# Enclosed belt-driven linear axis, sold without a motor

## Who needs it
- Builders of packaging and assembly machines, who buy through our dealers and fit their own servo gearbox.
- They want one closed unit that bolts in, survives dust and chips, and can be serviced in place.

## Targets
- 200 a year, stroke 320 mm.
- Carries 100 kg (1,000 N) with the axis level, or 900 N sideways at the table face.
- Also bears 100 Nm in roll, 100 Nm in pitch or 75 Nm in yaw, each alone and reversing.
- Thrust: 800 N peak, 500 N without a pause. Input torque: 18 Nm at most.
- 3 m/s with up to 10 kg on board; repeats within 0.15 mm.
- Takes a slow overrun, 100 kg at 0.3 m/s with the drive off, without damage.
- At most 725 mm long, 160 mm wide, 90 mm high and 9 kg.

## Must fit
- The dealers' adapter bell: 50 mm spigot, four M6 on a 65 mm circle, a side window, and inside it a free space 40 mm across and 25 mm deep.
- An 11 mm gearbox shaft with a 4 mm key to DIN 6885.
- Customers' brackets on M6 square nuts: two rows 96 mm apart on the table, two rows 78 mm apart under the base.
- A 24 V DC controller, which needs a home signal that fails safe if a wire breaks.

## Use and service
- Indoors, in dust, chips and oil mist.
- Drive tension can be reset, and the guide oiled, without taking the axis apart.

## Cost
- Factory cost under €600, without motor.

## Our shop and suppliers
- CNC milling and turning, sawing, presses, welding and assembly in house.
- Regular suppliers of castings, extrusions, mouldings, sheet work, gears, springs, rubber parts, plating, anodising, electronics and catalogue parts.

## Design

**Moments, not weight, size the guide**

The 1,000 N payload is easy: four rollers would carry 250 N each. The 900 N side load acts at the table face, 44.5 mm above the guide's middle, and so adds 40 Nm of roll. The moments of 100, 100 and 75 Nm govern. The full 800 N accelerates 100 kg at just under 8 m/s². Reaching 3 m/s in half the stroke takes 3²/(2 × 0.16) = 28 m/s², which 800 N gives to about 28 kg, so a 10 kg load is well inside.

**Getting the carriage out of a closed body**

The body is a flat extrusion, 120 x 60 mm and 490 mm long. That leaves 40 mm of the permitted width for a switch on its side. The table must join the rollers through slots in the roof.

One slot is easiest to seal, but a single web 7.5 mm thick and 80 mm long has a section modulus of 80 × 7.5²/6 = 750 mm³. At 100 Nm of roll it sees 133 MPa, reversing, which is too much for an extruded aluminium alloy. A thicker web would bear it, but its arms to the rollers would have to cross the belt's room, where the belt's clamps sit. I use three slots, 32 mm apart. The outer webs carry the rollers and work as a pair 64 mm apart; the middle one carries only the belt. Each 7.5 mm web runs in a 9 mm slot.

Yaw is the worst case for the web roots. I estimate 75 MPa at 75 Nm, still to be tested. Estimated fatigue limits are 91 MPa for 6061-T6 and 64 MPa for 6063-T6, so the carriage is 6061-T6, with R2 at the roots. The body stays in 6063-T6, which suits its thin closed section.

**Rollers on rods**

Plain sliders would lose about 200 N of thrust under the payload at a friction of 0.2, and would wear at 3 m/s. Ball rails would carry more, but they need long milled seats and costly bought carriages. The cost aim decides for four hardened 6 mm rods, laid in extruded troughs whose lips are rolled over them.

Eight grooved rollers, 24 mm across, run on the rods. On each side the outer two, 56 mm either way from the carriage's middle, ride on the lower rod. The inner two, at 28 mm, press up against the upper rod. Pitch acts between an outer pair and the inner pair at the other end: 100 Nm / 84 mm / 2 = 595 N a roller. Roll gives 100 Nm / 86 mm / 2 = 581 N.

The inner rollers sit on studs with 0.5 mm of eccentricity, so the play can be set out. Shims of 0.1 to 0.9 mm centre each roller on its rod.

**A belt that never goes slack**

The belt is HTD 5M, 25 mm wide, polyurethane with steel cords. With the carriage at the drive end, the short run is 76 mm long from clamp to pulley, and the rest of the belt 1,109 mm. The short run therefore takes 800 × 1,109/1,185 = 749 N of the thrust. At 850 N of tension it keeps about 100 N in one direction and bears 1,600 N in the other. Less tension would soon let it go slack, and repeatability with it.

A sliding return pulley could set this tension, but it needs guides and has to be kept square. I fix both pulleys and tension at the carriage. The belt's ends sit in two toothed clamps on an 8 mm pin. The near clamp is screwed tight to the carriage. The far one has 9 mm of take-up, and its screw is reached through a plugged hole in the return end.

**From gearbox shaft to thrust**

A 26-tooth pulley moves the carriage 130 mm a turn, with a pitch radius of 20.7 mm. The peak needs 800 × 0.0207 = 16.6 Nm, plus an estimated 1.2 Nm to run idle: 17.8 Nm. At 500 N it is 11.5 Nm. A 30 mm jaw coupling has a spider that bears 25 Nm at the peak and 12.5 Nm without a pause. The customer's gearbox must give the same torques, at 1,385 rpm for 3 m/s.

One half of the coupling is milled on the pulley's end, which saves a shaft and a hub. One bearing must then pass over claws 29.6 mm across, so both are 61906, with a 30 mm bore. The drive pulley sees 1,600 + 800 = 2,400 N, or 1,200 N a bearing, against a catalogue rating of about 7 kN.

Pulley and bearings slide together into one through bore of 47 mm, between circlips. The belt pulls each housing against its end plate, so the four M6 screws don't carry that pull. The hub stands 19 mm out from the motor face, inside the bell's 25 mm.

**The last four millimetres**

Two polyurethane buffers at each end stop the carriage. Together they should give about 850 N a mm, to be tested. The slow overrun brings 0.5 × 102 × 0.3² = 4.6 J, which takes 3.3 mm. After 4 mm the carriage meets two steel pins, with its cap still 1 mm from the end plate.

**Dirt out, oil in**

A stainless band 0.2 mm thick lies on magnetic strips over each slot. Moulded deflectors lift it 4.5 mm over the webs on 50 mm radii. Bending stress is 200,000 × 0.1/50 = 400 MPa, which calls for hardened spring strip. Felt wipers at both ends and a loose strip under each table edge are meant to keep chips out.

On each side, a nipple at either end of the carriage feeds oil through an extruded gallery and drilled ways to sprung felts that wipe the rods.

**A home signal without a moving cable**

The switch sits in the body's side T-slot and senses a magnet on the carriage through the wall. Its 24 V output is closed in normal running and opens over the last 10 mm toward the drive, so a broken wire reads as "stop". Three short leads join its board to a flange socket.

**Making 200 a year**

- Body and carriage are extruded, then milled. The carriage would otherwise be cut from a 2.4 kg block.
- The housings are milled from 6061-T6 blocks. They differ only by the tensioning hole, so the same set-ups serve both.
- Pulleys are sawn from toothed bar, turned and milled.
- Covers and caps are acetal, turned or milled. At these numbers they don't earn a mould.
- The deflectors are moulded: there are six in each axis, and their curved faces would be slow to mill.
- Bearings, rollers, belt, spider, buffers, bands and screws are bought.

**Assembly and service**

1. Roll in the rods, measure the gauge, and choose the roller shims.
2. Build the carriage aside, slide it in, and set the eccentrics through the 22 mm hole in each side.
3. Build both ends, thread the belt, and tighten the near clamp before the drive end goes on.
4. Fit the return end, tension the belt, then fit deflectors, bands, wipers and caps.
5. Add covers, coupling and switch.

To reset the tension, run the carriage to the return end, pull the plug, and turn the far screw with a long 3 mm driver. To reset the rollers, prise out a side plug.

**Check against the brief**

- Stroke 320 mm: met, at 490 − 140 − 2 × 15 = 320 mm from buffer to buffer, so no buffer may be longer than 15 mm.
- Size: met, at 654.8 x 145 x 80 mm of 725 x 160 x 90 mm.
- Mass: met, at 7.8 kg of 9 kg.
- Payload, side load and moments: to be tested. Rollers see up to 595 N, and the web roots in yaw have the thinnest margin.
- 800 N peak: to be tested. The coupling has margin; belt and clamps must prove 1,600 N.
- 500 N without a pause, and 18 Nm at the input: to be tested, since both rest on the idle torque.
- 3 m/s and 0.15 mm: to be tested.
- Slow overrun: not shown. The buffers' 850 × 3.3 = 2,800 N acts 46 mm below the table face, so even a load centred at that face pitches the carriage with 129 Nm, over its 100 Nm. Rollers and webs must be worked out for this, or longer, softer buffers drawn with a body lengthened to keep the stroke (70 mm are free); their stiffness is to be tested.
- Bell, shaft and nut rows: met, with a 50 mm seat, M6 on 65 mm, a 30 mm hub 19 mm out (40 and 25 mm allowed), an 11 mm bore with a 4 mm keyway, and rows 96 and 78 mm apart. The bell's outer height is open.
- Home signal: met in the logic, since home and a broken wire both open the output. The board's circuit isn't in the model yet; to be drawn, and tested on the axis.
- Dust, chips and oil mist: to be tested.
- Service in place: met for oil and rollers, through outside nipples and side holes. The tension screw can be reached too, but how to read 850 N in a closed body has to be worked out.
- €600: not costed; parts and hours must be priced before release. Extrusions, rolled-in rods, common housings and claws on the pulley serve it.

Limits, some still open: the buffers are no crash stop at full speed, so the controller must brake inside the stroke, which buyers have yet to confirm. The spider limits continuous thrust to about 550 N. The near clamp's screw can only be reached with the drive end off. Base nuts drop in from below, so they must be placed before the axis is set down. The input lies 30 mm above the base, so a bell or gearbox more than 60 mm high needs the axis raised; the dealers must be asked for the bell's height. At full thrust, a 100 kg load centred 100 mm above the table pitches the carriage with about 800 × 0.13 = 104 Nm, so tall loads need gentler acceleration.

design.py (build123d, millimetres) builds the pieces and their assembly, and ends with product, the parts list, where each made piece names the folder of its shop programs. Its other words: bodies: what moves as one, the first standing still; joins: how the copies of a body hold; joints: a tree, each at 0 in the pose drawn; flexible: thin and springy; stops: copies that meet at the end of a range; couples: gears, screws, belts and cables; cables: drawn only; order: each copy with the way it comes from, and how far; show: about six seconds of the product at work; bends: pressed aside as the other moves; in_place: wound, tied or threaded where it sits; carries: the load of its use; yearly: how many are made in a year; spec: the ratings, loads, sizes and flows of such a product; tools: tool points with their payload. Part 1 of 2:

FILE: design.py
"""Enclosed toothed-belt linear axis with two roller guides, size 120, stroke 320, sold without a motor.

x runs across the body, y along it (drive end at -y), and heights are counted from the body's base.
"""

from math import cos, degrees, pi, radians, sin, sqrt, tan

from build123d import *


# Cap screws to ISO 4762: pitch, head and key, and the holes that take them
PITCH = {2.5: 0.45, 3: 0.5, 4: 0.7, 5: 0.8, 6: 1.0}
CLEAR = {3: 3.4, 4: 4.5, 5: 5.5, 6: 6.6}
CBORE = {4: 7.5, 5: 9, 6: 11}
HEAD = {3: 5.5, 4: 7, 5: 8.5, 6: 10}
KEY = {3: 2.5, 4: 3, 5: 4, 6: 5}
SINK = 0.3  # heads lie this far below the face
BREAK, LEAD_IN = 0.5, 0.3  # chamfers of outer edges and of small seats

# Guide body
BODY_L, BODY_W, BODY_H, BODY_R = 490, 120, 60, 1
WALL, FLOOR = 4, 7
BELT_ROOM_W = 38
GUIDE_ROOM_X = BELT_ROOM_W / 2 + WALL
GROOVE_W, GROOVE_DEEP, BODY_GROOVE_Z = 5, 1, 48.5
SIDE_SLOT_Z, SIDE_SLOT = 7.5, (5.5, 2, 8.5, 4)  # mouth, lip, width and depth for a DIN 562 M5 nut
BASE_SLOT_X, BASE_SLOT = 39, (6.5, 2.5, 10.5, 5.5)  # for DIN 562 M6 nuts
NUT_WINDOW_Y, NUT_WINDOW_W, NUT_WINDOW_L, NUT_WINDOW_DEEP, NUT_WINDOW_R = 225, 11, 18, 3.5, 2.6  # where those nuts drop in from below
NOTCH_UNDERCUT, NOTCH_R = 2, 1.6  # where a T-slot runs on through a plate or cap
SERVICE_D, PLUG_D, PLUG_T = 22, 24, 1
END_SCREW_X, UPPER_SCREW_Z, LOWER_SCREW_Z = 54, 55.5, 19.5
END_SCREWS = ((4, UPPER_SCREW_Z), (5, LOWER_SCREW_Z))
END_THREAD = 17
DOWEL_X, DOWEL_Z, DOWEL_D, DOWEL_L, DOWEL_DEEP = 21, 5, 4, 24, 7.5
SLIP, PRESS = 0.03, 0.02  # reamers over and under size

# Cover bands
BAND_PITCH, BAND_W, BAND_T = 32, 13, 0.2
BAND_XS = (-BAND_PITCH, 0, BAND_PITCH)
BAND_Z = BODY_H - BAND_T
OPENING_W, REBATE_W = 9, 13.4
STRIP_W, STRIP_T = 2, 1.2  # magnetic strips
BAND_LIFT, BAND_R = 4.5, 50  # the band's way through the carriage
RAMP_L = 2 * sqrt(BAND_R**2 - (BAND_R - BAND_LIFT / 2) ** 2)

# Roller guides
ROD_D, ROD_L, ROD_X, ROD_PROUD = 6, BODY_L - 0.4, 43, 2
SHELF_X, LIP_T, LIP_H = 37.5, 1.3, 2  # each rod lies between two lips
SEAT_PLAY, LIP_LEAN = 0.2, 0.3  # of the open seat on its rod, and how far a lip is then rolled in
ROLLER_BORE, ROLLER_D, ROLLER_W, ROLLER_HUB, ROLLER_TO_ROD = 8, 24, 11, 13, 14  # LFR 50/8-6
FIXED_Y, FIXED_Z = 56, 33
SETTING_Y, SETTING_Z = 28, 38  # the eccentric studs pass the service hole
LOWER_ROD_Z, UPPER_ROD_Z = FIXED_Z - ROLLER_TO_ROD, SETTING_Z + ROLLER_TO_ROD
ROLLER_SHIM_BORE, ROLLER_SHIM_T = 7, 0.5  # DIN 988, packed from 0.1 to 0.9 to centre each roller on its rod, which takes up 0.8 of gauge either way
BOSS_X, BOSS_D, BOSS_H, BOSS_STOCK = ROD_X - ROLLER_W / 2 - ROLLER_SHIM_T, 12, 0.5, 0.5
STUD_X = ROD_X + ROLLER_W / 2
ECCENTRICITY, SPIGOT_D, SPIGOT_L, SPIGOT_DEEP = 0.5, 6.5, 3.5, 4
STUD_HEAD, STUD_COLLAR, STUD_AF, STUD_HOLE = 2.5, 0.8, 10, 4.2
STUD_SEAT_D, STUD_SEAT_L, STUD_TIP_D = ROLLER_BORE - 0.01, ROLLER_W - 0.5, SPIGOT_D - 0.02

# End plates
PLATE_T, PLATE_H = 10, 68
WINDOW_W, WINDOW_H, WINDOW_R, POCKET_DEEP = 32, 46, 5.5, 37
BAND_SLOT_H, PULL_HOLE_D, PULL_HOLE_DEEP = 3.2, 5, 3
SET_SCREW_GAP, SET_SCREW_Y = 8, 4.5
PAD_L, PAD_T = 8, 2
HOUSING_SCREW_X, HOUSING_SCREW_DZ, HOUSING_THREAD = 23, 15, 14
BUFFER_X, BUFFER_Z, BUFFER_D, BUFFER_STUD = 32, 34, 15, 8
STOP_Z, STOP_D, STOP_L, STOP_DEEP = 50, 6, 18, 7  # a steel pin over each buffer meets the carrier 1 mm before the cap would meet the plate
KEY_HOLE_D, KEY_HOLE_Z = 6.5, 54.5  # a straight 3 mm driver reaches the tension screw through return housing and plate
KEY_PLUG_D, KEY_PLUG_T, KEY_PLUG_L, KEY_PLUG_GRIP = 8.5, 0.8, 5, 0.2

# Pulley housings
HOUSING_L, HOUSING_W, HOUSING_H, HOUSING_EDGE = 72, 78, 58, 1
AXIS_Z, AXIS_TO_PLATE = 30, 41
AXIS_Y = BODY_L / 2 + PLATE_T + AXIS_TO_PLATE
PILOT_D, PILOT_DEEP, MOTOR_SQUARE, MOTOR_THREAD = 50, 4, 46, 12  # motor face: pilot 50 H7, M6 on PCD 65
BEARING_BORE, BEARING_D, BEARING_W, BEARING_X = 30, 47, 9, 18  # 61906
INNER_RING_D, RACE_D, RACE_BALL_D, RACE_PLAY = 35.2, 38.5, 4.8, 0.05
JOURNAL_D, BEARING_SEAT_D = BEARING_BORE + 0.01, BEARING_D + 0.01  # k6 and H7: the pulley slides in with both bearings on it
SHIM_BORE, SHIM_T = 37, 0.5  # DIN 988, picked in steps of 0.1 to take up the end play
CLIP_T, CLIP_GROOVE_D, CLIP_GROOVE_W = 1.75, 49.5, 1.85  # DIN 472, 47
CLIP_X = BEARING_X + BEARING_W + SHIM_T
COVER_D, COVER_T = 52, 1.5
PRY_H = 0.7  # a notch for a blade under the cover's lower rim
SKIRT_L, SKIRT_T, SKIRT_PLAY, CAP_WALL = 3.8, 4, 0.2, 1.5  # of covers and plugs
CORD, CORD_AT, CORD_GROOVE_W, CORD_GROOVE_DEEP = 1.5, 2, 2, 1.2  # their O-rings, squeezed by a fifth

# Belt and pulleys: HTD 5M
BELT_PITCH, BELT_W, BELT_BACK, BELT_TEETH = 5, 25, 1.54, 251
TOOTH_R, TOOTH_H, PITCH_LINE = 1.49, 2.06, 0.57
PULLEY_TEETH, PULLEY_W = 26, 27
PITCH_R = PULLEY_TEETH * BELT_PITCH / (2 * pi)
PULLEY_R = PITCH_R - PITCH_LINE
GAP_DEEP, GAP_R, GAP_FLANK, TIP_R = 2.16, 1.56, 7, 0.48  # the round HTD 5M groove
PULLEY_END = 28
FLANGE_D, FLANGE_T, FLANGE_FLAT_D, FLANGE_RELIEF, SPACER_D = 45, 1.5, 41, 0.8, 34
FLANGE_BORE = BEARING_BORE + 0.06
BELT_Z = AXIS_Z + PULLEY_R  # the land between the teeth of the upper run
BELT_END = (4 * AXIS_Y + (PULLEY_TEETH - BELT_TEETH) * BELT_PITCH) / 2  # half the gap between the belt's ends
THRUST, TORQUE = 800, 18  # N and N m at their peak: 16.6 N m at the pitch radius, and 1.2 to run idle
# Each run of the belt is tensioned to 850 N. At the stroke's end the thrust changes the short run by 750: it keeps 100 N, and bears 1600 at most.
BELT_PULL = 1600

# Jaw coupling, size 14: its spider bears 25 N m at the peak, and 12.5 N m, or 550 N of thrust, without a pause
CLAWS, CLAW_D, CLAW_BORE, CLAW_L, CLAW_R = 3, 29.6, 16, 10.5, 0.5
JAW_GAP, SPIDER_T, SPIDER_TOOTH = 12, 10, 5
HUB_D, HUB_L, HUB_BORE = 30, 18, 11
HUB_GROOVE_AT, HUB_GROOVE_W, HUB_GROOVE_DEEP = 3.5, 1.3, 0.5  # from the claws' roots
KEYWAY_W, KEYWAY_TO = 4, 7.3  # DIN 6885
SLIT_W, HUB_SCREW_X, HUB_SCREW_SEAT = 1, 9.5, 3.5

# Carriage
STROKE, CARRIAGE_Y = 320, 29
TABLE_L, TABLE_Z, TABLE_UNDER, TABLE_GROOVE_Z = 140, 80, 61, 72.5
TABLE_SLOT_X, TABLE_SLOT = 48, (7, 3, 10.5, 6.5)  # for a DIN 562 M6 nut
TUNNEL_W, TUNNEL_Z, TUNNEL_H = 20.5, 63.9, 3.5
WEB_T, WEB_L = 7.5, 80
WEB_R, TUNNEL_R = 2, 0.6  # at the webs' roots, and at the ends of the tunnel floors that they hang from
RELIEF_W, RELIEF_H, RELIEF_Z = 18, 10, 62.1  # where the bands dive
CARRIER_X, CARRIER_BOTTOM, CARRIER_TOP, PAD_TOP = 24, 26.5, 55, 44.5
ANCHOR_L, ANCHOR_W, ANCHOR_BOTTOM = 34, 14, 35
PIN_D, PIN_L, PIN_Z, TENSION_Z = 8, 80, 42, 55.5
SEAL_X, SEAL_L, SEAL_TOP, SEAL_GAP = 56, TABLE_L - 1, 62.5, 0.6
SEAL_W, SEAL_PLAY, SEAL_FOOT = 7.6, 0.2, (2.4, 3.6, 2.5)  # a gap seal, loose in a dovetail of this neck, top and height
CAP_T, CAP_UNDER, CAP_SCREW_X, CAP_SCREW_Z, CAP_THREAD = 10, 62, 32, 73.5, 12
NIPPLE_X, NIPPLE_Z, NIPPLE_D, NIPPLE_HEAD_D, NIPPLE_HEAD_T = 15.5, 67.5, 6, 8.5, 1.5  # cup as DIN 3405, driven in
NIPPLE_BARB_D, NIPPLE_SEAT = NIPPLE_D + 0.1, 7.3
WIPER_W, WIPER_H, WIPER_T, WIPER_R = 106, 7.3, 3, 2.6
WIPER_TOP, WIPER_ROOM = 67, 2.4  # the cap squeezes it by a fifth, and its lip by 0.3 against the body
BUFFER_L = (BODY_L - STROKE - TABLE_L) / 2

# Band deflectors
DEFLECTOR_L, DEFLECTOR_H, DEFLECTOR_NOSE, DEFLECTOR_BAR = 29.9, 3, 10, 8
CHEEK_IN, CHEEK_OUT, RAIL_OUT, DRAFT = 6.9, 8.4, 9.85, 1
DEFLECTOR_Z = TUNNEL_Z + (TUNNEL_H - DEFLECTOR_H) / 2
BAR_CLEAR = 0.4  # over the band, which wiper and magnets lay down the rest of the way

# Belt clamps
CLAMP_W, CLAMP_TEETH, CLAMP_BOTTOM, LUG_L, LUG_TOP = 36, 7, 34.6, 8, 59.5
CLAMP_L = CLAMP_TEETH * BELT_PITCH
# The near clamp, which holds the short run, is screwed home on the anchor (class 10.9, 4.5 N m); the far one has all the take-up.
BELT_SHIFT = BELT_END - ANCHOR_L / 2 - LUG_L  # of clamps and guide pin from the carriage's middle
CLAMP_SCREW_X, CLAMP_SCREW_YS = 15, (10, 30)
CLAMP_PLATE_Y, CLAMP_PLATE_T = 5, 3
KEY_GROOVE_R, KEY_GROOVE_DEEP = 2.5, 1.5  # lets the driver pass over the plate to the tension screw
CLAMP_GAP_R, CHANNEL_W, LEDGE_H = 1.5, BELT_W + 0.4, 1.5  # the plate seats on the ledges and keeps the belt's teeth in their gaps

# Rod oilers
OILER_L, OILER_H, OILER_W, OILER_R, OILER_Z = 30, 21, 18.5, 2, (LOWER_ROD_Z + UPPER_ROD_Z) / 2
OILER_SCREW_Y, OILER_SCREW_DZ, OILER_SCREW_SEAT = 10, 3, 12
FELT_T, FELT_L, FELT_NOSE_W, FELT_FOOT_W, FELT_FOOT_H, FELT_R = 10, 9, 6, 11.6, 3.5, 1.6
FELT_TIP_W, FELT_RAMP, FELT_TRAVEL, FELT_PLAY = 2, 1.5, 0.8, 0.2  # off its rod a felt comes out 0.8 until its foot is caught, and rides on again by its ramp
FELT_X = (FELT_T + FELT_PLAY) / 2
SPRING_D, SPRING_WIRE, SPRING_FREE = 9, 0.6, 13
SPRING_L = UPPER_ROD_Z - LOWER_ROD_Z - ROD_D - 2 * FELT_L
FELT_CATCH = SPRING_L / 2 + FELT_FOOT_H + FELT_TRAVEL
MAGNET_D, MAGNET_T, MAGNET_X, MAGNET_Y = 8, 8, 13.5, -10
MAGNET_SEAT_D = MAGNET_D + 0.1
CARRIER_FACE = BOSS_X - BOSS_H

# Oil ways, alike on both sides: either nipple, the gallery along the table, a pipe under the band's tunnel, down the web, and out between the felts
PORT_D, PORT_BOSS_D, PORT_RING_D, PORT_CORD, PORT_RING_DEEP = 2.5, 8, 5, 1, 0.8  # through the cap, with its O-ring
GALLERY_D, DOWNWAY_L, OUTLET_D, OIL_PLUG_L, OIL_PLUG_THREAD = 3, 34, 3, 4, 6
PIPE_D, PIPE_WALL, PIPE_L, PIPE_SLOPE, PIPE_HOLE = 2, 0.4, 15, 25, 2.05
BALL_D, BALL_SUNK, BALL_SEAT = 2.5, 1.4, 4  # shuts the mouth of the pipe's hole
PIPE_MOUTH = (BAND_PITCH + WEB_T / 2 - NIPPLE_X) / cos(radians(PIPE_SLOPE))  # from the gallery's axis to the web's outer face

# Limit switch
SWITCH_L, SWITCH_W, SWITCH_H, SWITCH_Y, SWITCH_Z = 30, 24, 23, -155.5, 12
SWITCH_SCREW_Y, SWITCH_SCREW_SUNK = 9.5, 4 + SINK
TONGUE_L, TONGUE_NECK, TONGUE_LIP, TONGUE_H, TONGUE_T = 20, 5.2, 2.3, 8, 5.5  # hooks behind the lips of the side T-slot
NUT_W, NUT_T = 7, 3.2  # DIN 557 M4
BOARD_L, BOARD_W, BOARD_T, BOARD_R, BOARD_Z, BOARD_DEEP = 25.6, 9.6, 1.6, 1.5, 5, 4.5
BOARD_SCREW, BOARD_HOLE, BOARD_PILOT, BOARD_PILOT_DEEP, BOARD_PLAY = 9.5, 2.4, 1.7, 6.5, 0.2
HEADER_Y, HEADER_H, HEADER_PITCH, WELL_L, WELL_W = -6.5, 2.9, 1, 9, 7  # JST SH
SOCKET_FLANGE, SOCKET_T, SOCKET_SCREW, SOCKET_D, SOCKET_L = 22, 2.5, 8.25, 18, 15
SOCKET_MOUTH, SOCKET_BORE, SOCKET_DEEP, SOCKET_TAIL, SOCKET_THREAD = 14, 12, 12, 4, 7
RING_START, RING_D, RING_L, SHELL_DS, SHELL_L, GLAND_D, GLAND_L, CABLE_D = 8, 22, 14, (20, 17.5), 33, 14, 7, 8
COLLAR_D, COLLAR_L, RING_FLUTES, FLUTE_D = 21, 5, 24, 1  # the coupling ring is plain at the socket, and fluted behind

LOW = (Align.CENTER, Align.CENTER, Align.MIN)
HIGH = (Align.CENTER, Align.CENTER, Align.MAX)
SIDES = (-1, 1)


def seat(point, way):
    """A place at a point, with its z along a way."""
    return Plane(point, z_dir=way).location


def blind(d, depth):
    """A hole down from the current locations."""
    Cylinder(d / 2, depth, align=HIGH, mode=Mode.SUBTRACT)


def tapped(d, depth):
    """A blind thread, drilled three pitches deeper."""
    blind(d, depth)
    blind(d - PITCH[d], depth + 3 * PITCH[d])


def fitted(d, depth, lead=LEAD_IN):
    """A reamed or bored seat with its lead-in."""
    blind(d, depth)
    Cone(d / 2, d / 2 + lead, lead, align=HIGH, mode=Mode.SUBTRACT)


def sunk(d, depth):
    """A clearance hole with the counterbore of a cap screw."""
    blind(CBORE[d], d + SINK)
    blind(CLEAR[d], depth)


def rounded(*corners):
    """A polygon of (x, y) or (x, y, radius) corners."""
    with BuildSketch() as shape:
        with BuildLine():
            FilletPolyline([c[:2] for c in corners], radius=[c[2] if len(c) > 2 else 0 for c in corners], close=True)
        make_face()
    return shape.sketch


def symmetric(*half):
    """The polygon whose right half has these corners, from the bottom up."""
    return rounded(*half, *((-c[0], *c[1:]) for c in reversed(half)))


def t_slot(mouth, lip, width, depth, r=0.6):
    """A T-slot under a face along x."""
    return symmetric((width / 2, -lip - depth, r), (width / 2, -lip, r), (mouth / 2, -lip, 0.3), (mouth / 2, 0, 0.5), (mouth / 2 + 1, 0), (mouth / 2 + 1, 1))


def t_notch(mouth, lip, width, depth):
    """The milled notch that lets a T-slot's nuts pass."""
    return t_slot(mouth, lip, mouth + 2 * NOTCH_UNDERCUT, depth, NOTCH_R)


def turned(*outline):
    """A half section of (radius, height) points, to be revolved about z."""
    with BuildSketch(Plane.XZ) as half:
        Polygon(*outline, align=None)
    return half.sketch


SIDE_SLOT_AT = Location((BODY_W / 2, SIDE_SLOT_Z), -90)
BASE_SLOT_AT = Location((BASE_SLOT_X, 0), 180)


def body_section(rolled=True):
    """The extrusion: three closed chambers, which are milled open afterwards. The rod seats are open troughs until their lips are rolled."""
    inside, roof = BODY_W / 2 - WALL, BODY_H - WALL
    shelf, ledge = LOWER_ROD_Z + ROD_D / 2 - ROD_PROUD, UPPER_ROD_Z - ROD_D / 2 + ROD_PROUD
    slot_x, slot_top = BASE_SLOT_X - 8, BASE_SLOT[1] + BASE_SLOT[3] + 3
    port_x, port_top = END_SCREW_X - 4.5, LOWER_SCREW_Z + 4.5
    root = ROD_D / 2 + LIP_T
    tip = root - LIP_LEAN * rolled
    with BuildSketch() as section:
        with Locations((0, BODY_H / 2)):
            RectangleRounded(BODY_W, BODY_H, BODY_R)
        # Guide chamber with its rod seats, the grooves for the rolling tool, and screw ports
        add(rounded((GUIDE_ROOM_X, FLOOR, 2), (slot_x, FLOOR, 1.5), (slot_x, slot_top, 2), (SHELF_X, slot_top, 2), (SHELF_X, shelf - LIP_H, 0.5),
                    (ROD_X - root, shelf - LIP_H, 0.4), (ROD_X - tip, shelf, 0.4), (ROD_X + tip, shelf, 0.4), (ROD_X + root, shelf - LIP_H, 0.5),
                    (port_x, shelf - LIP_H, 0.5), (port_x, port_top, 2), (inside, port_top, 1), (inside, ledge, 1), (port_x, ledge, 0.5), (port_x, ledge + LIP_H, 0.5),
                    (ROD_X + root, ledge + LIP_H, 0.5), (ROD_X + tip, ledge, 0.4), (ROD_X - tip, ledge, 0.4), (ROD_X - root, ledge + LIP_H),
                    (ROD_X - root, roof, 0.5), (GUIDE_ROOM_X, roof, 0.5)),
            mode=Mode.SUBTRACT)
        for z, way in ((LOWER_ROD_Z, 1), (UPPER_ROD_Z, -1)):
            with Locations((ROD_X, z + way * ROD_D / 2 * (not rolled))):
                if rolled:
                    Circle(ROD_D / 2, mode=Mode.SUBTRACT)
                else:
                    SlotOverall(2 * ROD_D, ROD_D + SEAT_PLAY, rotation=90, mode=Mode.SUBTRACT)
        for d, z in END_SCREWS:
            with Locations((END_SCREW_X, z)):
                Circle((d - PITCH[d]) / 2, mode=Mode.SUBTRACT)
        with Locations((BASE_SLOT_X + 10, 8)):  # core between the T-slots
            RectangleRounded(4.5, 10, 1.5, mode=Mode.SUBTRACT)
        with Locations(SIDE_SLOT_AT):
            add(t_slot(*SIDE_SLOT), mode=Mode.SUBTRACT)
        with Locations(BASE_SLOT_AT):
            add(t_slot(*BASE_SLOT), mode=Mode.SUBTRACT)
        with Locations((BODY_W / 2, BODY_GROOVE_Z)):
            RectangleRounded(2 * GROOVE_DEEP, GROOVE_W, 0.4, mode=Mode.SUBTRACT)
        split(bisect_by=Plane.YZ)
        mirror(about=Plane.YZ)
        with Locations((0, (FLOOR + roof) / 2)):  # belt chamber
            RectangleRounded(BELT_ROOM_W, roof - FLOOR, 0.8, mode=Mode.SUBTRACT)
        with Locations([(x, BODY_H) for x in BAND_XS]):
            Rectangle(REBATE_W, 2 * (BAND_T + STRIP_T), mode=Mode.SUBTRACT)
    return section.sketch


NUT_WINDOWS = [(s * BASE_SLOT_X, e * NUT_WINDOW_Y) for e in SIDES for s in SIDES]


def make_body(rolled=True):
    with BuildPart() as body:
        with BuildSketch(Plane.XZ):
            add(body_section(rolled))
        extrude(amount=BODY_L / 2, both=True)
        with BuildSketch():
            with Locations(NUT_WINDOWS):
                RectangleRounded(NUT_WINDOW_W, NUT_WINDOW_L, NUT_WINDOW_R)
        extrude(amount=NUT_WINDOW_DEEP, mode=Mode.SUBTRACT)
        with Locations([(x, 0, BODY_H) for x in BAND_XS]):
            Box(OPENING_W, BODY_L, WALL, align=HIGH, mode=Mode.SUBTRACT)
        with Locations([seat((s * BODY_W / 2, 0, SETTING_Z), (s, 0, 0)) for s in SIDES]):
            fitted(SERVICE_D, WALL, BREAK)
        for d, z in END_SCREWS:
            with Locations([seat((s * END_SCREW_X, e * BODY_L / 2, z), (0, e, 0)) for s in SIDES for e in SIDES]):
                blind(d, END_THREAD)
        with Locations([seat((s * DOWEL_X, e * BODY_L / 2, DOWEL_Z), (0, e, 0)) for s in SIDES for e in SIDES]):
            fitted(DOWEL_D + SLIP, DOWEL_DEEP)
    return body.part


def make_guide_rod():
    with BuildPart() as rod:
        Cylinder(ROD_D / 2, ROD_L)
        chamfer(rod.edges().filter_by(GeomType.CIRCLE), BREAK)
    return rod.part


def plate_outline():
    with BuildSketch() as outline:
        with Locations((0, PLATE_H / 2)):
            RectangleRounded(BODY_W, PLATE_H, BODY_R)
        with Locations(SIDE_SLOT_AT):
            add(t_notch(*SIDE_SLOT), mode=Mode.SUBTRACT)
        with Locations(BASE_SLOT_AT):
            add(t_notch(*BASE_SLOT), mode=Mode.SUBTRACT)
        split(bisect_by=Plane.YZ)
        mirror(about=Plane.YZ)
    return outline.sketch


HOUSING_SCREWS = [(s * HOUSING_SCREW_X, t * HOUSING_SCREW_DZ) for s in SIDES for t in SIDES]
SET_SCREW_XS = [x + s * SET_SCREW_GAP / 2 for x in BAND_XS for s in SIDES]


def make_end_plate():
    """The face against the body lies at y = 0, the housing's at -y."""
    inner, outer = (0, 1, 0), (0, -1, 0)
    with BuildPart() as plate:
        with BuildSketch(Plane.XZ):
            add(plate_outline())
            with Locations((0, AXIS_Z)):
                RectangleRounded(WINDOW_W, WINDOW_H, WINDOW_R, mode=Mode.SUBTRACT)
            with Locations((0, KEY_HOLE_Z)):
                Circle(KEY_HOLE_D / 2, mode=Mode.SUBTRACT)
            with Locations([(x, BAND_Z + BAND_SLOT_H / 2) for x in BAND_XS]):
                SlotCenterToCenter(BAND_W, BAND_SLOT_H, mode=Mode.SUBTRACT)
        extrude(amount=PLATE_T)
        for d, z in END_SCREWS:
            with Locations([seat((s * END_SCREW_X, -PLATE_T, z), outer) for s in SIDES]):
                sunk(d, PLATE_T)
        with Locations([seat((x, -PLATE_T, BAND_Z + BAND_SLOT_H / 2), outer) for x in BAND_XS]):
            blind(PULL_HOLE_D, PULL_HOLE_DEEP)
        with Locations([seat((x, 0, AXIS_Z + dz), inner) for x, dz in HOUSING_SCREWS]):
            sunk(6, PLATE_T)
        with Locations([seat((s * DOWEL_X, 0, DOWEL_Z), inner) for s in SIDES]):
            fitted(DOWEL_D - PRESS, PLATE_T)
        with Locations([seat((s * BUFFER_X, 0, BUFFER_Z), inner) for s in SIDES]):
            blind(4, PLATE_T)
        with Locations([seat((s * BUFFER_X, 0, STOP_Z), inner) for s in SIDES]):
            fitted(STOP_D - PRESS, STOP_DEEP)
        with Locations([(x, -SET_SCREW_Y, PLATE_H) for x in SET_SCREW_XS]):
            blind(3, PLATE_H - BAND_Z - BAND_SLOT_H / 2)
    return plate.part


def make_housing():
    """The pulley's axis is x; the open face looks toward +y."""
    with BuildPart() as housing:
        with Locations((0, AXIS_TO_PLATE - HOUSING_L / 2, 0)):
            Box(HOUSING_W, HOUSING_L, HOUSING_H)
        chamfer(housing.edges().filter_by(Axis.X), HOUSING_EDGE)
        chamfer(housing.faces().filter_by(Axis.X).edges(), HOUSING_EDGE)
        for s in SIDES:
            side = Plane((s * HOUSING_W / 2, 0, 0), x_dir=(0, 1, 0), z_dir=(s, 0, 0))
            with BuildSketch(Plane.XZ):
                Polygon(*[(s * x, r) for x, r in (
                    (0, 0), (0, BEARING_SEAT_D / 2), (CLIP_X + CLIP_T - CLIP_GROOVE_W, BEARING_SEAT_D / 2), (CLIP_X + CLIP_T - CLIP_GROOVE_W, CLIP_GROOVE_D / 2),
                    (CLIP_X + CLIP_T, CLIP_GROOVE_D / 2), (CLIP_X + CLIP_T, BEARING_SEAT_D / 2), (HOUSING_W / 2 - PILOT_DEEP - BREAK, BEARING_SEAT_D / 2),
                    (HOUSING_W / 2 - PILOT_DEEP, BEARING_D / 2 + BREAK), (HOUSING_W / 2 - PILOT_DEEP, PILOT_D / 2), (HOUSING_W / 2 - BREAK, PILOT_D / 2),
                    (HOUSING_W / 2, PILOT_D / 2 + BREAK), (HOUSING_W / 2, 0))], align=None)
            revolve(axis=Axis.X, mode=Mode.SUBTRACT)
            with Locations(side), GridLocations(MOTOR_SQUARE, MOTOR_SQUARE, 2, 2):
                tapped(6, MOTOR_THREAD)
        with BuildSketch(Plane.XZ.offset(-AXIS_TO_PLATE)):  # belt pocket
            RectangleRounded(WINDOW_W, WINDOW_H, WINDOW_R)
        extrude(amount=POCKET_DEEP, mode=Mode.SUBTRACT)
        with Locations([seat((x, AXIS_TO_PLATE, dz), (0, 1, 0)) for x, dz in HOUSING_SCREWS]):
            tapped(6, HOUSING_THREAD)
        with Locations([seat((s * DOWEL_X, AXIS_TO_PLATE, DOWEL_Z - AXIS_Z), (0, 1, 0)) for s in SIDES]):
            fitted(DOWEL_D + SLIP, DOWEL_DEEP)
    return housing.part


def make_return_housing():
    with BuildPart() as housing:
        add(make_housing())
        with Locations(seat((0, AXIS_TO_PLATE, KEY_HOLE_Z - AXIS_Z), (0, 1, 0))):
            blind(KEY_HOLE_D, HOUSING_L)
    return housing.part


def make_key_plug():
    """The head stands on z = 0."""
    r = (KEY_HOLE_D + KEY_PLUG_GRIP) / 2
    with BuildPart() as plug:
        revolve(turned((0, 0), (r - KEY_PLUG_T, 0), (r - KEY_PLUG_T, -KEY_PLUG_L), (r - LEAD_IN, -KEY_PLUG_L), (r, 1 - KEY_PLUG_L), (r, 0), (KEY_PLUG_D / 2, 0),
                       (KEY_PLUG_D / 2, KEY_PLUG_T - LEAD_IN), (KEY_PLUG_D / 2 - LEAD_IN, KEY_PLUG_T), (0, KEY_PLUG_T)), Axis.Z)
    return plug.part


def claw_section():
    """One claw, centred on x; its flanks lie on two teeth of the spider."""
    half = 90 / CLAWS
    apex = SPIDER_TOOTH / 2 / sin(radians(half))
    with BuildSketch() as claw:
        Circle(CLAW_D / 2)
        Circle(CLAW_BORE / 2, mode=Mode.SUBTRACT)
        Polygon((apex, 0), (apex + CLAW_D, -CLAW_D * tan(radians(half))), (apex + CLAW_D, CLAW_D * tan(radians(half))), align=None, mode=Mode.INTERSECT)
        fillet(claw.vertices().group_by(Axis.X)[0], CLAW_R)
    return claw.sketch


def pulley_section():
    """The toothed bar: round grooves with leaning flanks, and rounded tips. A groove lies on x."""
    apex = GAP_R / sin(radians(GAP_FLANK)) - GAP_R  # where the flanks would meet, under the groove's floor
    with BuildSketch() as section:
        Circle(PULLEY_R)
        with PolarLocations(PULLEY_R - GAP_DEEP, PULLEY_TEETH):
            mouth = (apex + GAP_DEEP) * tan(radians(GAP_FLANK))
            add(rounded((-apex, 0, GAP_R), (GAP_DEEP, -mouth), (GAP_DEEP, mouth)), mode=Mode.SUBTRACT)
        fillet(section.vertices().sort_by_distance((0, 0, 0))[-2 * PULLEY_TEETH:], TIP_R)
    return section.sketch


def make_pulley():
    """A tooth gap and a claw lie on x."""
    with BuildPart() as pulley:
        with BuildSketch():
            add(pulley_section())
        extrude(amount=PULLEY_W / 2, both=True)
        Cylinder(JOURNAL_D / 2, 2 * PULLEY_END)
        chamfer(pulley.edges().group_by(Axis.Z)[0] + pulley.edges().group_by(Axis.Z)[-1], (JOURNAL_D - CLAW_D) / 2)
        with BuildSketch(Plane.XY.offset(PULLEY_END)):
            with PolarLocations(0, CLAWS):
                add(claw_section())
        extrude(amount=CLAW_L)
    return pulley.part


def make_pulley_flange():
    """Guides the belt, and spaces the bearing's inner ring from the teeth."""
    bore, length = FLANGE_BORE / 2, BEARING_X - PULLEY_W / 2
    with BuildPart() as flange:
        revolve(turned((bore + FLANGE_RELIEF, 0), (FLANGE_FLAT_D / 2, 0), (FLANGE_D / 2, BREAK), (FLANGE_D / 2, FLANGE_T), (SPACER_D / 2, FLANGE_T),
                       (SPACER_D / 2, length), (bore, length), (bore, FLANGE_RELIEF)), Axis.Z)
    return flange.part


HUB_SCREW = seat((-HUB_SCREW_X, -HUB_SCREW_SEAT, -HUB_L / 2), (0, -1, 0))


def make_clamp_hub():
    """The claws stand on z = 0; a claw and the keyway lie on +x, the slit opposite, and the screw's head toward -y."""
    with BuildPart() as hub:
        revolve(turned((HUB_BORE / 2, 0), (CLAW_D / 2, 0), (HUB_D / 2, (CLAW_D - HUB_D) / 2), (HUB_D / 2, BREAK - HUB_L), (HUB_D / 2 - BREAK, -HUB_L),
                       (HUB_BORE / 2 + BREAK, -HUB_L), (HUB_BORE / 2, BREAK - HUB_L)), Axis.Z)
        with BuildSketch(Plane.XZ):
            with Locations((HUB_D / 2, -HUB_GROOVE_AT)):
                Rectangle(2 * HUB_GROOVE_DEEP, HUB_GROOVE_W)
        revolve(axis=Axis.Z, mode=Mode.SUBTRACT)
        with BuildSketch():
            with PolarLocations(0, CLAWS):
                add(claw_section())
        extrude(amount=CLAW_L)
        with BuildSketch():
            Rectangle(KEYWAY_TO, KEYWAY_W, align=(Align.MIN, Align.CENTER))
            Rectangle(HUB_D, SLIT_W, align=(Align.MAX, Align.CENTER))
        extrude(amount=-HUB_L, mode=Mode.SUBTRACT)
        with Locations(HUB_SCREW):
            blind(CLEAR[4], HUB_SCREW_SEAT)
            Cylinder(CBORE[4] / 2, HUB_D, align=LOW, mode=Mode.SUBTRACT)
            blind(4, HUB_D)
    return hub.part


def make_spider():
    with BuildPart() as spider:
        with BuildSketch():
            Circle(CLAW_BORE / 2 - 0.2)
            with PolarLocations(0, 2 * CLAWS, start_angle=90 / CLAWS):
                RectangleRounded(CLAW_D / 2, SPIDER_TOOTH, 1, align=(Align.MIN, Align.CENTER))
        extrude(amount=SPIDER_T / 2, both=True)
        with Locations([seat((0, 0, s * SPIDER_T / 2), (0, 0, s)) for s in SIDES]), PolarLocations(CLAW_D / 2 - 3, 2 * CLAWS, start_angle=90 / CLAWS):
            Cylinder(1, (JAW_GAP - SPIDER_T) / 2, align=LOW)  # spacing nubs
    return spider.part


def cap_profile(outer, thick, seat_d):
    """A blanking cap: the flange stands on z = 0, the skirt points to -z."""
    r, root, floor = (seat_d - SKIRT_PLAY) / 2, seat_d / 2 - CORD_GROOVE_DEEP, thick - CAP_WALL
    lower, upper = -CORD_AT - CORD_GROOVE_W / 2, -CORD_AT + CORD_GROOVE_W / 2
    return turned((0, floor), (seat_d / 2 - SKIRT_T, floor), (seat_d / 2 - SKIRT_T, -SKIRT_L), (r - LEAD_IN, -SKIRT_L), (r, LEAD_IN - SKIRT_L),
                  (r, lower), (root, lower), (root, upper), (r, upper), (r, 0), (outer / 2, 0), (outer / 2, thick - BREAK), (outer / 2 - BREAK, thick), (0, thick))


def make_bore_cover():
    with BuildPart() as cover:
        revolve(cap_profile(COVER_D, COVER_T, PILOT_D), Axis.Z)
        with Locations((-PILOT_D / 2, 0, 0)):
            Box(COVER_D, COVER_D, PRY_H, align=(Align.MAX, Align.CENTER, Align.MIN), mode=Mode.SUBTRACT)
    return cover.part


def make_service_plug():
    with BuildPart() as plug:
        revolve(cap_profile(PLUG_D, PLUG_T, SERVICE_D), Axis.Z)
    return plug.part


def make_o_ring(seat_d):
    """Stretched into the groove of a cap for this bore."""
    with BuildPart() as ring:
        Torus((seat_d - CORD_GROOVE_DEEP) / 2, CORD / 2)
    return ring.part


def make_port_ring():
    with BuildPart() as ring:
        Torus((PORT_RING_D - PORT_CORD) / 2, PORT_CORD / 2)
    return ring.part


def seal_foot(play):
    """The dovetail that holds a side seal, above y = 0."""
    neck, top, high = SEAL_FOOT
    return symmetric((neck / 2 - play, -0.5), (neck / 2 - play, 0), (top / 2 - play, high - play, 0.4))


def carriage_section():
    """The extrusion: the table, two roller carriers, and the belt anchor between them."""
    edge, web_in, web_out = BODY_W / 2, BAND_PITCH - WEB_T / 2, BAND_PITCH + WEB_T / 2
    seal_in, pad = SEAL_X - SEAL_W / 2 - 2 * SEAL_PLAY, BOSS_X + BOSS_STOCK
    with BuildSketch() as section:
        add(symmetric((ANCHOR_W / 2, ANCHOR_BOTTOM, 3), (ANCHOR_W / 2, CARRIER_TOP, 1), (WEB_T / 2, CARRIER_TOP, 0.5), (WEB_T / 2, TABLE_UNDER, WEB_R),
                      (web_in, TABLE_UNDER, WEB_R), (web_in, CARRIER_TOP, 0.5), (CARRIER_X, CARRIER_TOP, 1), (CARRIER_X, CARRIER_BOTTOM, 1),
                      (pad, CARRIER_BOTTOM, 0.4), (pad, PAD_TOP, 0.4), (web_out, PAD_TOP + 2, 0.5), (web_out, TABLE_UNDER, WEB_R),
                      (seal_in, TABLE_UNDER, 0.4), (seal_in, SEAL_TOP), (edge, SEAL_TOP, 0.4), (edge, TABLE_Z, BODY_R)))
        with Locations((SEAL_X, SEAL_TOP)):
            add(seal_foot(0), mode=Mode.SUBTRACT)
        with Locations((TABLE_SLOT_X, TABLE_Z)):
            add(t_slot(*TABLE_SLOT), mode=Mode.SUBTRACT)
        with Locations((edge, TABLE_GROOVE_Z)):
            RectangleRounded(2 * GROOVE_DEEP, GROOVE_W, 0.4, mode=Mode.SUBTRACT)
        with Locations((CAP_SCREW_X, CAP_SCREW_Z)):
            Circle((4 - PITCH[4]) / 2, mode=Mode.SUBTRACT)
        with Locations((NIPPLE_X, NIPPLE_Z)):
            Circle(GALLERY_D / 2, mode=Mode.SUBTRACT)
        with Locations((BAND_PITCH / 2 - 2, CAP_SCREW_Z + 0.5)):  # core
            RectangleRounded(24, 5, 1.5, mode=Mode.SUBTRACT)
        split(bisect_by=Plane.YZ)
        mirror(about=Plane.YZ)
        with Locations([(x, TUNNEL_Z) for x in BAND_XS]):
            add(symmetric((TUNNEL_W / 2, 0, TUNNEL_R), (TUNNEL_W / 2, TUNNEL_H, 0.4)), mode=Mode.SUBTRACT)
    return section.sketch


STUDS = [(e * y, z) for y, z in ((FIXED_Y, FIXED_Z), (SETTING_Y, SETTING_Z)) for e in SIDES]
OILER_SCREWS = [(e * OILER_SCREW_Y, OILER_Z + OILER_SCREW_DZ) for e in SIDES]


def stud_axis(y, z):
    """Where a stud's screw stands for a roller at y, z: the eccentrics are at the middle of their throw."""
    return (y + ECCENTRICITY * (y > 0) - ECCENTRICITY * (y < 0), z) if z == SETTING_Z else (y, z)


def pipe_way(side):
    """The way from an oil gallery, out and down along the hole of its pipe."""
    return (side * cos(radians(PIPE_SLOPE)), 0, -sin(radians(PIPE_SLOPE)))


def on_pipe(side, run):
    """The place on that way, so far from the gallery's axis."""
    return seat((side * NIPPLE_X, 0, NIPPLE_Z), pipe_way(side)) * Pos(0, 0, run)


def make_carriage():
    with BuildPart() as carriage:
        with BuildSketch(Plane.XZ):
            add(carriage_section())
        extrude(amount=TABLE_L / 2, both=True)
        for e in SIDES:
            end = Plane((0, e * TABLE_L / 2, 0), x_dir=(-e, 0, 0), z_dir=(0, e, 0))
            with BuildSketch(end):  # room for the belt clamp
                Rectangle(ANCHOR_W + 2, TABLE_UNDER, align=(Align.CENTER, Align.MIN))
            extrude(amount=(ANCHOR_L - TABLE_L) / 2, mode=Mode.SUBTRACT)
            with BuildSketch(end):
                with Locations([(x, RELIEF_Z) for x in BAND_XS]):
                    SlotOverall(RELIEF_W, RELIEF_H)
            extrude(amount=(WEB_L - TABLE_L) / 2, mode=Mode.SUBTRACT)
            with Locations(end), Locations([(s * CAP_SCREW_X, CAP_SCREW_Z) for s in SIDES]):
                blind(4, CAP_THREAD)
        with Locations(seat((0, ANCHOR_L / 2, PIN_Z), (0, 1, 0))):
            fitted(PIN_D - PRESS, ANCHOR_L)
        with Locations(seat((0, ANCHOR_L / 2, TENSION_Z), (0, 1, 0))):
            blind(4, ANCHOR_L)
        for s in SIDES:
            side = Plane((s * BOSS_X, 0, 0), x_dir=(0, s, 0), z_dir=(s, 0, 0))
            axes = [stud_axis(*stud) for stud in STUDS]
            with Locations(side):
                Box(TABLE_L, CARRIER_TOP, BOSS_STOCK, align=(Align.CENTER, Align.MIN, Align.MIN), mode=Mode.SUBTRACT)
            with BuildSketch(side):  # faced back round the roller bosses
                Rectangle(TABLE_L, CARRIER_TOP, align=(Align.CENTER, Align.MIN))
                with Locations(axes):
                    Circle(BOSS_D / 2, mode=Mode.SUBTRACT)
            extrude(amount=-BOSS_H, mode=Mode.SUBTRACT)
            with Locations(side):
                with Locations(axes):
                    fitted(SPIGOT_D, SPIGOT_DEEP)
                with Locations(axes + OILER_SCREWS):
                    blind(4, BOSS_X - CARRIER_X)
                with Locations((0, OILER_Z)):
                    blind(OUTLET_D, BOSS_X - BAND_PITCH)
            with Locations(seat((s * BAND_PITCH, 0, CARRIER_BOTTOM), (0, 0, -1))):
                blind(4, OIL_PLUG_THREAD)
                blind(4 - PITCH[4], DOWNWAY_L)
            with Locations(on_pipe(s, PIPE_MOUTH + 1)):
                blind(PIPE_HOLE, PIPE_MOUTH + 1)
                blind(BALL_D - PRESS, BALL_SEAT + 1)
    return carriage.part


def make_oil_pipe():
    """Lines the slanted hole, which grazes the band's tunnel and the table's underside.."""
    with BuildPart() as pipe:
        Cylinder(PIPE_D / 2, PIPE_L, align=LOW)
        Hole(PIPE_D / 2 - PIPE_WALL)
    return pipe.part


def make_ball():
    with BuildPart() as ball:
        Sphere(BALL_D / 2)
    return ball.part


def cap_outline():
    with BuildSketch() as outline:
        with Locations((0, (TABLE_Z + CAP_UNDER) / 2)):
            RectangleRounded(BODY_W, TABLE_Z - CAP_UNDER, BODY_R)
        with Locations([(s * TABLE_SLOT_X, TABLE_Z) for s in SIDES]):
            add(t_notch(*TABLE_SLOT), mode=Mode.SUBTRACT)
    return outline.sketch


def wiper_outline():
    """Notched round the bosses of the cap's oil ports."""
    with BuildSketch() as outline:
        Rectangle(WIPER_W, WIPER_H, align=(Align.CENTER, Align.MIN))
        with Locations([(s * NIPPLE_X, NIPPLE_Z - WIPER_TOP + WIPER_H) for s in SIDES]):
            Circle(PORT_BOSS_D / 2, mode=Mode.SUBTRACT)
        fillet(outline.vertices().group_by(Axis.Y)[-1], WIPER_R)
    return outline.sketch


def make_carriage_cap():
    """The face against the table lies at y = 0, the outer one at -y."""
    with BuildPart() as cap:
        with BuildSketch(Plane.XZ):
            add(cap_outline())
        extrude(amount=CAP_T)
        with BuildSketch(Plane.XZ):
            with Locations((0, WIPER_TOP - WIPER_H)):
                add(wiper_outline())
        extrude(amount=WIPER_ROOM, mode=Mode.SUBTRACT)
        with Locations([seat((s * CAP_SCREW_X, -CAP_T, CAP_SCREW_Z), (0, -1, 0)) for s in SIDES]):
            sunk(4, CAP_T)
        with Locations([seat((s * NIPPLE_X, -CAP_T, NIPPLE_Z), (0, -1, 0)) for s in SIDES]):
            blind(CBORE[5], NIPPLE_HEAD_T + SINK)
            blind(NIPPLE_D, NIPPLE_SEAT)
            blind(PORT_D, CAP_T)
        with Locations([seat((s * NIPPLE_X, 0, NIPPLE_Z), (0, 1, 0)) for s in SIDES]):
            blind(PORT_RING_D, PORT_RING_DEEP)
    return cap.part


def make_wiper():
    with BuildPart() as wiper:
        extrude(wiper_outline(), WIPER_T)
    return wiper.part


def side_seal_section():
    with BuildSketch() as section:
        add(seal_foot(SEAL_PLAY))
        RectangleRounded(SEAL_W, SEAL_TOP - BODY_H - SEAL_GAP, 0.5, align=(Align.CENTER, Align.MAX))
    return section.sketch


def make_side_seal():
    with BuildPart() as seal:
        with BuildSketch(Plane.XZ):
            add(side_seal_section())
        extrude(amount=SEAL_L / 2, both=True)
    return seal.part


def band_rise(y):
    """How far the band is lifted, y from where it starts to dive."""
    sag = lambda run: BAND_R - sqrt(BAND_R**2 - run**2)
    return BAND_LIFT - sag(y) if y < RAMP_L / 2 else sag(max(RAMP_L - y, 0))


def make_deflector():
    """Its nose lifts the band and its bar lays it down."""
    lean, base = DEFLECTOR_H * tan(radians(DRAFT)), BAND_Z - DEFLECTOR_Z
    bar = DEFLECTOR_L - DEFLECTOR_BAR
    with BuildPart() as deflector:
        with BuildSketch(Plane.XZ):
            Polygon((CHEEK_IN, -DEFLECTOR_H), (CHEEK_OUT - lean, -DEFLECTOR_H), (CHEEK_OUT, 0), (RAIL_OUT, 0), (RAIL_OUT - lean, DEFLECTOR_H),
                    (CHEEK_IN + 2 * lean, DEFLECTOR_H), align=None)
            mirror(about=Plane.YZ)
        extrude(amount=-DEFLECTOR_L)
        with BuildSketch(Plane.YZ):
            with BuildLine():
                nose = ThreePointArc(*[(y, base + band_rise(y)) for y in (0, DEFLECTOR_NOSE / 2, DEFLECTOR_NOSE)])
                Polyline(nose @ 1, (DEFLECTOR_NOSE + lean, -DEFLECTOR_H), (0, -DEFLECTOR_H), nose @ 0)
            make_face()
            with BuildLine():
                sole = ThreePointArc(*[(y, base + BAND_T + BAR_CLEAR + band_rise(y)) for y in (bar, bar + DEFLECTOR_BAR / 2, DEFLECTOR_L)])
                Polyline(sole @ 1, (DEFLECTOR_L, -1.5), (bar + lean, -1.5), sole @ 0)
            make_face()
        extrude(amount=CHEEK_IN + 0.5, both=True)
    return deflector.part


def make_cover_band():
    end = BODY_L / 2 + SET_SCREW_Y + PAD_L / 2 + BAND_T
    with BuildPart() as band:
        with BuildSketch(Plane.YZ):
            with BuildLine():
                for z in (0, BAND_T):
                    for e in SIDES:
                        ramp = [(CARRIAGE_Y + e * (WEB_L / 2 + y), z + band_rise(y)) for y in (RAMP_L * k / 4 for k in range(5))]
                        ThreePointArc(*ramp[:3])
                        ThreePointArc(*ramp[2:])
                        Line(ramp[-1], (e * end, z))
                    Line(*[(CARRIAGE_Y + e * WEB_L / 2, z + BAND_LIFT) for e in SIDES])
                for e in SIDES:
                    Line((e * end, 0), (e * end, BAND_T))
            make_face()
            with Locations([(e * (end - BAND_T / 2), PAD_T / 2) for e in SIDES]):  # the ends are turned up behind the pads over a radius of 0.8
                Rectangle(BAND_T, PAD_T)
        extrude(amount=BAND_W / 2, both=True)
    return band.part


def band_pad_outline():
    with BuildSketch() as outline:
        RectangleRounded(BAND_W, PAD_L, 1)
    return outline.sketch


def make_band_pad():
    with BuildPart() as pad:
        extrude(band_pad_outline(), PAD_T)
    return pad.part


def make_magnetic_strip():
    with BuildPart() as strip:
        Box(STRIP_W, BODY_L - 1, STRIP_T, align=HIGH)
    return strip.part


def stud_profile(spigot):
    """The head's underside lies at z = 0.."""
    pin, tip, length = STUD_SEAT_D / 2, spigot / 2, STUD_SEAT_L
    return turned((0, STUD_HEAD), (ROLLER_HUB / 2, STUD_HEAD), (ROLLER_HUB / 2, 0), (pin, 0), (pin, LEAD_IN - length), (pin - LEAD_IN, -length),
                  *([(tip, -length), (tip, -ROLLER_W - SPIGOT_L), (0, -ROLLER_W - SPIGOT_L)] if spigot else [(0, -length)]))


def make_plain_stud():
    with BuildPart() as stud:
        revolve(stud_profile(STUD_TIP_D), Axis.Z)
        chamfer(stud.edges().group_by(Axis.Z)[0] + stud.edges().group_by(Axis.Z)[-1], LEAD_IN)
        Hole(STUD_HOLE / 2)
    return stud.part


def make_eccentric_stud():
    """The roller's seat lies on z; spigot, screw hole and hexagon stand off toward +x."""
    with BuildPart() as stud:
        revolve(stud_profile(0), Axis.Z)
        with BuildSketch(Plane.XY.offset(STUD_COLLAR)):
            Circle(ROLLER_HUB)
            with Locations((ECCENTRICITY, 0)):
                RegularPolygon(STUD_AF / 2, 6, major_radius=False, mode=Mode.SUBTRACT)
        extrude(amount=STUD_HEAD, mode=Mode.SUBTRACT)
        with Locations((ECCENTRICITY, 0, 0)):
            Cylinder(STUD_TIP_D / 2, ROLLER_W + SPIGOT_L, align=HIGH)
            chamfer(stud.edges().group_by(Axis.Z)[0], LEAD_IN)
            Hole(STUD_HOLE / 2)
    return stud.part


def make_roller_hub():
    with BuildPart() as hub:
        Cylinder(ROLLER_HUB / 2, ROLLER_W)
        Hole(ROLLER_BORE / 2)
        chamfer([edge for edge in hub.edges().filter_by(GeomType.CIRCLE) if edge.radius < ROLLER_HUB / 2], LEAD_IN)
    return hub.part


def make_roller():
    """The outer ring with its balls and shields; the gothic groove is drawn as a vee that touches at 30 degrees."""
    root = ROLLER_TO_ROD - ROD_D / 2 / cos(radians(30))
    half = [(ROLLER_D / 2, (ROLLER_D / 2 - root) / tan(radians(30))), (ROLLER_D / 2, ROLLER_W / 2 - BREAK), (ROLLER_D / 2 - BREAK, ROLLER_W / 2),
            (9.5, ROLLER_W / 2), (9.5, ROLLER_W / 2 - BREAK), (ROLLER_HUB / 2 + 0.03, ROLLER_W / 2 - BREAK)]
    with BuildPart() as roller:
        revolve(turned((root, 0), *half, *[(r, -z) for r, z in reversed(half)]), Axis.Z)
    return roller.part


def oiler_pocket():
    """The room for spring and oil, in which the felts' feet are caught, and the necks in which their noses slide."""
    neck, wide = FELT_NOSE_W / 2 + FELT_PLAY, FELT_FOOT_W / 2 + FELT_PLAY
    return symmetric((neck, -OILER_H), (neck, -FELT_CATCH), (wide, -FELT_CATCH, FELT_R), (wide, FELT_CATCH, FELT_R), (neck, FELT_CATCH), (neck, OILER_H))

def make_oiler_block():
    """Its back lies at x = 0, against the carrier, which shuts the pocket.."""
    with BuildPart() as block:
        with BuildSketch(Plane.YZ):
            RectangleRounded(OILER_L, OILER_H, OILER_R)
        extrude(amount=OILER_W)
        with BuildSketch(Plane.YZ):
            add(oiler_pocket())
        extrude(amount=FELT_T + FELT_PLAY, mode=Mode.SUBTRACT)
        with Locations([seat((OILER_W, y, OILER_SCREW_DZ), (1, 0, 0)) for y, _ in OILER_SCREWS]):
            blind(CBORE[4], OILER_W - OILER_SCREW_SEAT)
            blind(CLEAR[4], OILER_W)
        with Locations(seat((MAGNET_X, MAGNET_Y, -OILER_H / 2), (0, 0, -1))):
            blind(MAGNET_SEAT_D, MAGNET_T)
    return block.part


def felt_outline():
    """The foot stands on y = 0, and the tip wipes the rod.."""
    return symmetric((FELT_FOOT_W / 2, 0, BREAK), (FELT_FOOT_W / 2, FELT_FOOT_H, FELT_R), (FELT_NOSE_W / 2, FELT_FOOT_H), (FELT_NOSE_W / 2, FELT_L - FELT_RAMP),
                     (FELT_TIP_W / 2, FELT_L))


def make_oiler_felt():
    with BuildPart() as felt:
        extrude(felt_outline(), FELT_T, dir=(0, 0, 1))
    return felt.part


def make_oiler_spring():
    with BuildPart() as spring:
        Cylinder(SPRING_D / 2, SPRING_L, align=LOW)
        Hole(SPRING_D / 2 - SPRING_WIRE)
    return spring.part


FIRST_WRAP = CARRIAGE_Y + BELT_SHIFT - BELT_END + AXIS_Y  # belt from its near end to the top of the drive pulley
WRAP = pi * PITCH_R


def on_belt(run):
    """The place on the pitch line so far from the belt's near end; its x points to the belt's back."""
    run -= FIRST_WRAP
    for centre, angle in ((-AXIS_Y, 90), (AXIS_Y, 270)):
        if run < 0:
            return Location((centre, 0), angle) * Pos(PITCH_R, run)
        if run < WRAP:
            return Location((centre, 0), angle + degrees(run / PITCH_R)) * Pos(PITCH_R, 0)
        run -= WRAP + 2 * AXIS_Y
    return Location((-AXIS_Y, 0), 90) * Pos(PITCH_R, run)


def make_belt():
    """Open ended, with both ends under the carriage.."""
    with BuildPart() as belt:
        with BuildSketch(Plane.YZ):
            SlotCenterToCenter(2 * AXIS_Y, 2 * (PULLEY_R + BELT_BACK))
            SlotCenterToCenter(2 * AXIS_Y, 2 * PULLEY_R, mode=Mode.SUBTRACT)
            with Locations((CARRIAGE_Y + BELT_SHIFT, PULLEY_R)):
                Rectangle(2 * BELT_END, 4 * BELT_BACK, mode=Mode.SUBTRACT)
            with Locations([on_belt((k + 0.5) * BELT_PITCH) * Pos(-PITCH_LINE - TOOTH_H + TOOTH_R, 0) for k in range(BELT_TEETH)]):
                Circle(TOOTH_R)
        extrude(amount=BELT_W / 2, both=True)
    return belt.part


CLAMP_SCREWS = [(s * CLAMP_SCREW_X, y) for s in SIDES for y in CLAMP_SCREW_YS]
CLAMP_GAP_YS = [(k + 0.5) * BELT_PITCH for k in range(CLAMP_TEETH)]


def make_belt_clamp():
    """The belt's end lies at y = 0, on z = 0, and runs toward +y.."""
    high = BELT_Z + LEDGE_H - CLAMP_BOTTOM
    with BuildPart() as clamp:
        with BuildSketch(Plane.YZ):
            with Locations((-LUG_L, LEDGE_H)):
                Rectangle(LUG_L + CLAMP_L, high, align=(Align.MIN, Align.MAX))
            with Locations([(y, 3 * CLAMP_GAP_R - GAP_DEEP) for y in CLAMP_GAP_YS]):
                SlotOverall(6 * CLAMP_GAP_R, 2 * CLAMP_GAP_R, rotation=90, mode=Mode.SUBTRACT)
        extrude(amount=CLAMP_W / 2, both=True)
        Box(CHANNEL_W, 2 * CLAMP_L, LEDGE_H, align=LOW, mode=Mode.SUBTRACT)
        with Locations((0, -LUG_L / 2, 0)):
            Box(WEB_T, LUG_L, LUG_TOP - BELT_Z, align=LOW)
        with Locations(seat((0, -LUG_L, PIN_Z - BELT_Z), (0, -1, 0))):
            fitted(PIN_D + SLIP, LUG_L + CLAMP_L)
        with Locations(seat((0, -LUG_L, TENSION_Z - BELT_Z), (0, -1, 0))):
            blind(CLEAR[4], LUG_L)
        with Locations(CLAMP_SCREWS):
            Hole(CLEAR[3] / 2)
    return clamp.part


def clamp_plate_outline():
    with BuildSketch() as outline:
        with Locations((0, CLAMP_PLATE_Y)):
            RectangleRounded(CLAMP_W, CLAMP_L - CLAMP_PLATE_Y, 2, align=(Align.CENTER, Align.MIN))
    return outline.sketch


def make_clamp_plate():
    with BuildPart() as plate:
        extrude(clamp_plate_outline(), CLAMP_PLATE_T)
        with Locations(CLAMP_SCREWS):
            Hole(3 / 2)
        with Locations(seat((0, 0, CLAMP_PLATE_T - KEY_GROOVE_DEEP + KEY_GROOVE_R), (0, -1, 0))):
            blind(2 * KEY_GROOVE_R, CLAMP_L)
    return plate.part


SOCKET_SCREWS = [(-SWITCH_W / 2 + s * SOCKET_SCREW, -s * SOCKET_SCREW) for s in SIDES]
SWITCH_SLOT_Z = SIDE_SLOT_Z - SWITCH_Z


def make_switch_housing():
    """The face against the body lies at x = 0; the socket's axis at z = 0."""
    with BuildPart() as housing:
        with BuildSketch(Plane.YZ):
            RectangleRounded(SWITCH_L, SWITCH_H, BREAK)
        extrude(amount=-SWITCH_W)
        with BuildSketch(Plane.XZ.offset(SWITCH_L / 2)):
            with Locations((0, SWITCH_SLOT_Z)):
                Rectangle(TONGUE_LIP, TONGUE_NECK, align=(Align.MIN, Align.CENTER))
            with Locations((TONGUE_LIP, SWITCH_SLOT_Z)):
                Rectangle(TONGUE_T - TONGUE_LIP, TONGUE_H, align=(Align.MIN, Align.CENTER))
        extrude(amount=-TONGUE_L)
        for y, long, wide, depth in ((0, BOARD_L + 2 * BOARD_PLAY, BOARD_W + 2 * BOARD_PLAY, BOARD_DEEP), (HEADER_Y, WELL_L, WELL_W, SWITCH_W / 2)):
            with BuildSketch(Plane.YZ):
                with Locations((y, BOARD_Z)):
                    RectangleRounded(long, wide, NOTCH_R)
            extrude(amount=-depth, mode=Mode.SUBTRACT)
        with Locations(seat((-BOARD_DEEP, BOARD_SCREW, BOARD_Z), (1, 0, 0))):
            blind(BOARD_PILOT, BOARD_PILOT_DEEP)
        with Locations(seat((-SWITCH_W, SWITCH_SCREW_Y, SWITCH_SLOT_Z), (-1, 0, 0))):
            blind(CBORE[4], SWITCH_SCREW_SUNK)
            blind(CLEAR[4], SWITCH_W)
        with Locations(seat((-SWITCH_W / 2, -SWITCH_L / 2, 0), (0, -1, 0))):
            blind(SOCKET_BORE, SOCKET_DEEP)
        with Locations([seat((x, -SWITCH_L / 2, z), (0, -1, 0)) for x, z in SOCKET_SCREWS]):
            tapped(2.5, SOCKET_THREAD)
    return housing.part


def make_switch_board():
    with BuildPart() as board:
        with BuildSketch():
            RectangleRounded(BOARD_L, BOARD_W, BOARD_R)
            with Locations((BOARD_SCREW, 0)):
                Circle(BOARD_HOLE / 2, mode=Mode.SUBTRACT)
        extrude(amount=BOARD_T)
    return board.part


CONTACTS = [(2.5, 0), (0, 2.5), (-2.5, 0)]


def make_socket():
    with BuildPart() as socket:
        with BuildSketch():
            RectangleRounded(SOCKET_FLANGE, SOCKET_FLANGE, 2)
            with GridLocations(2 * SOCKET_SCREW, 2 * SOCKET_SCREW, 2, 2):
                Circle(1.4, mode=Mode.SUBTRACT)
        extrude(amount=SOCKET_T)
        Cylinder(SOCKET_D / 2, SOCKET_L, align=LOW)
        Cylinder(SOCKET_BORE / 2 - 0.1, 1.5, align=HIGH)
        with Locations((0, 0, SOCKET_L)):
            blind(SOCKET_MOUTH, 6)
        with Locations(CONTACTS):
            Cylinder(0.8, SOCKET_TAIL, align=HIGH)
    return socket.part
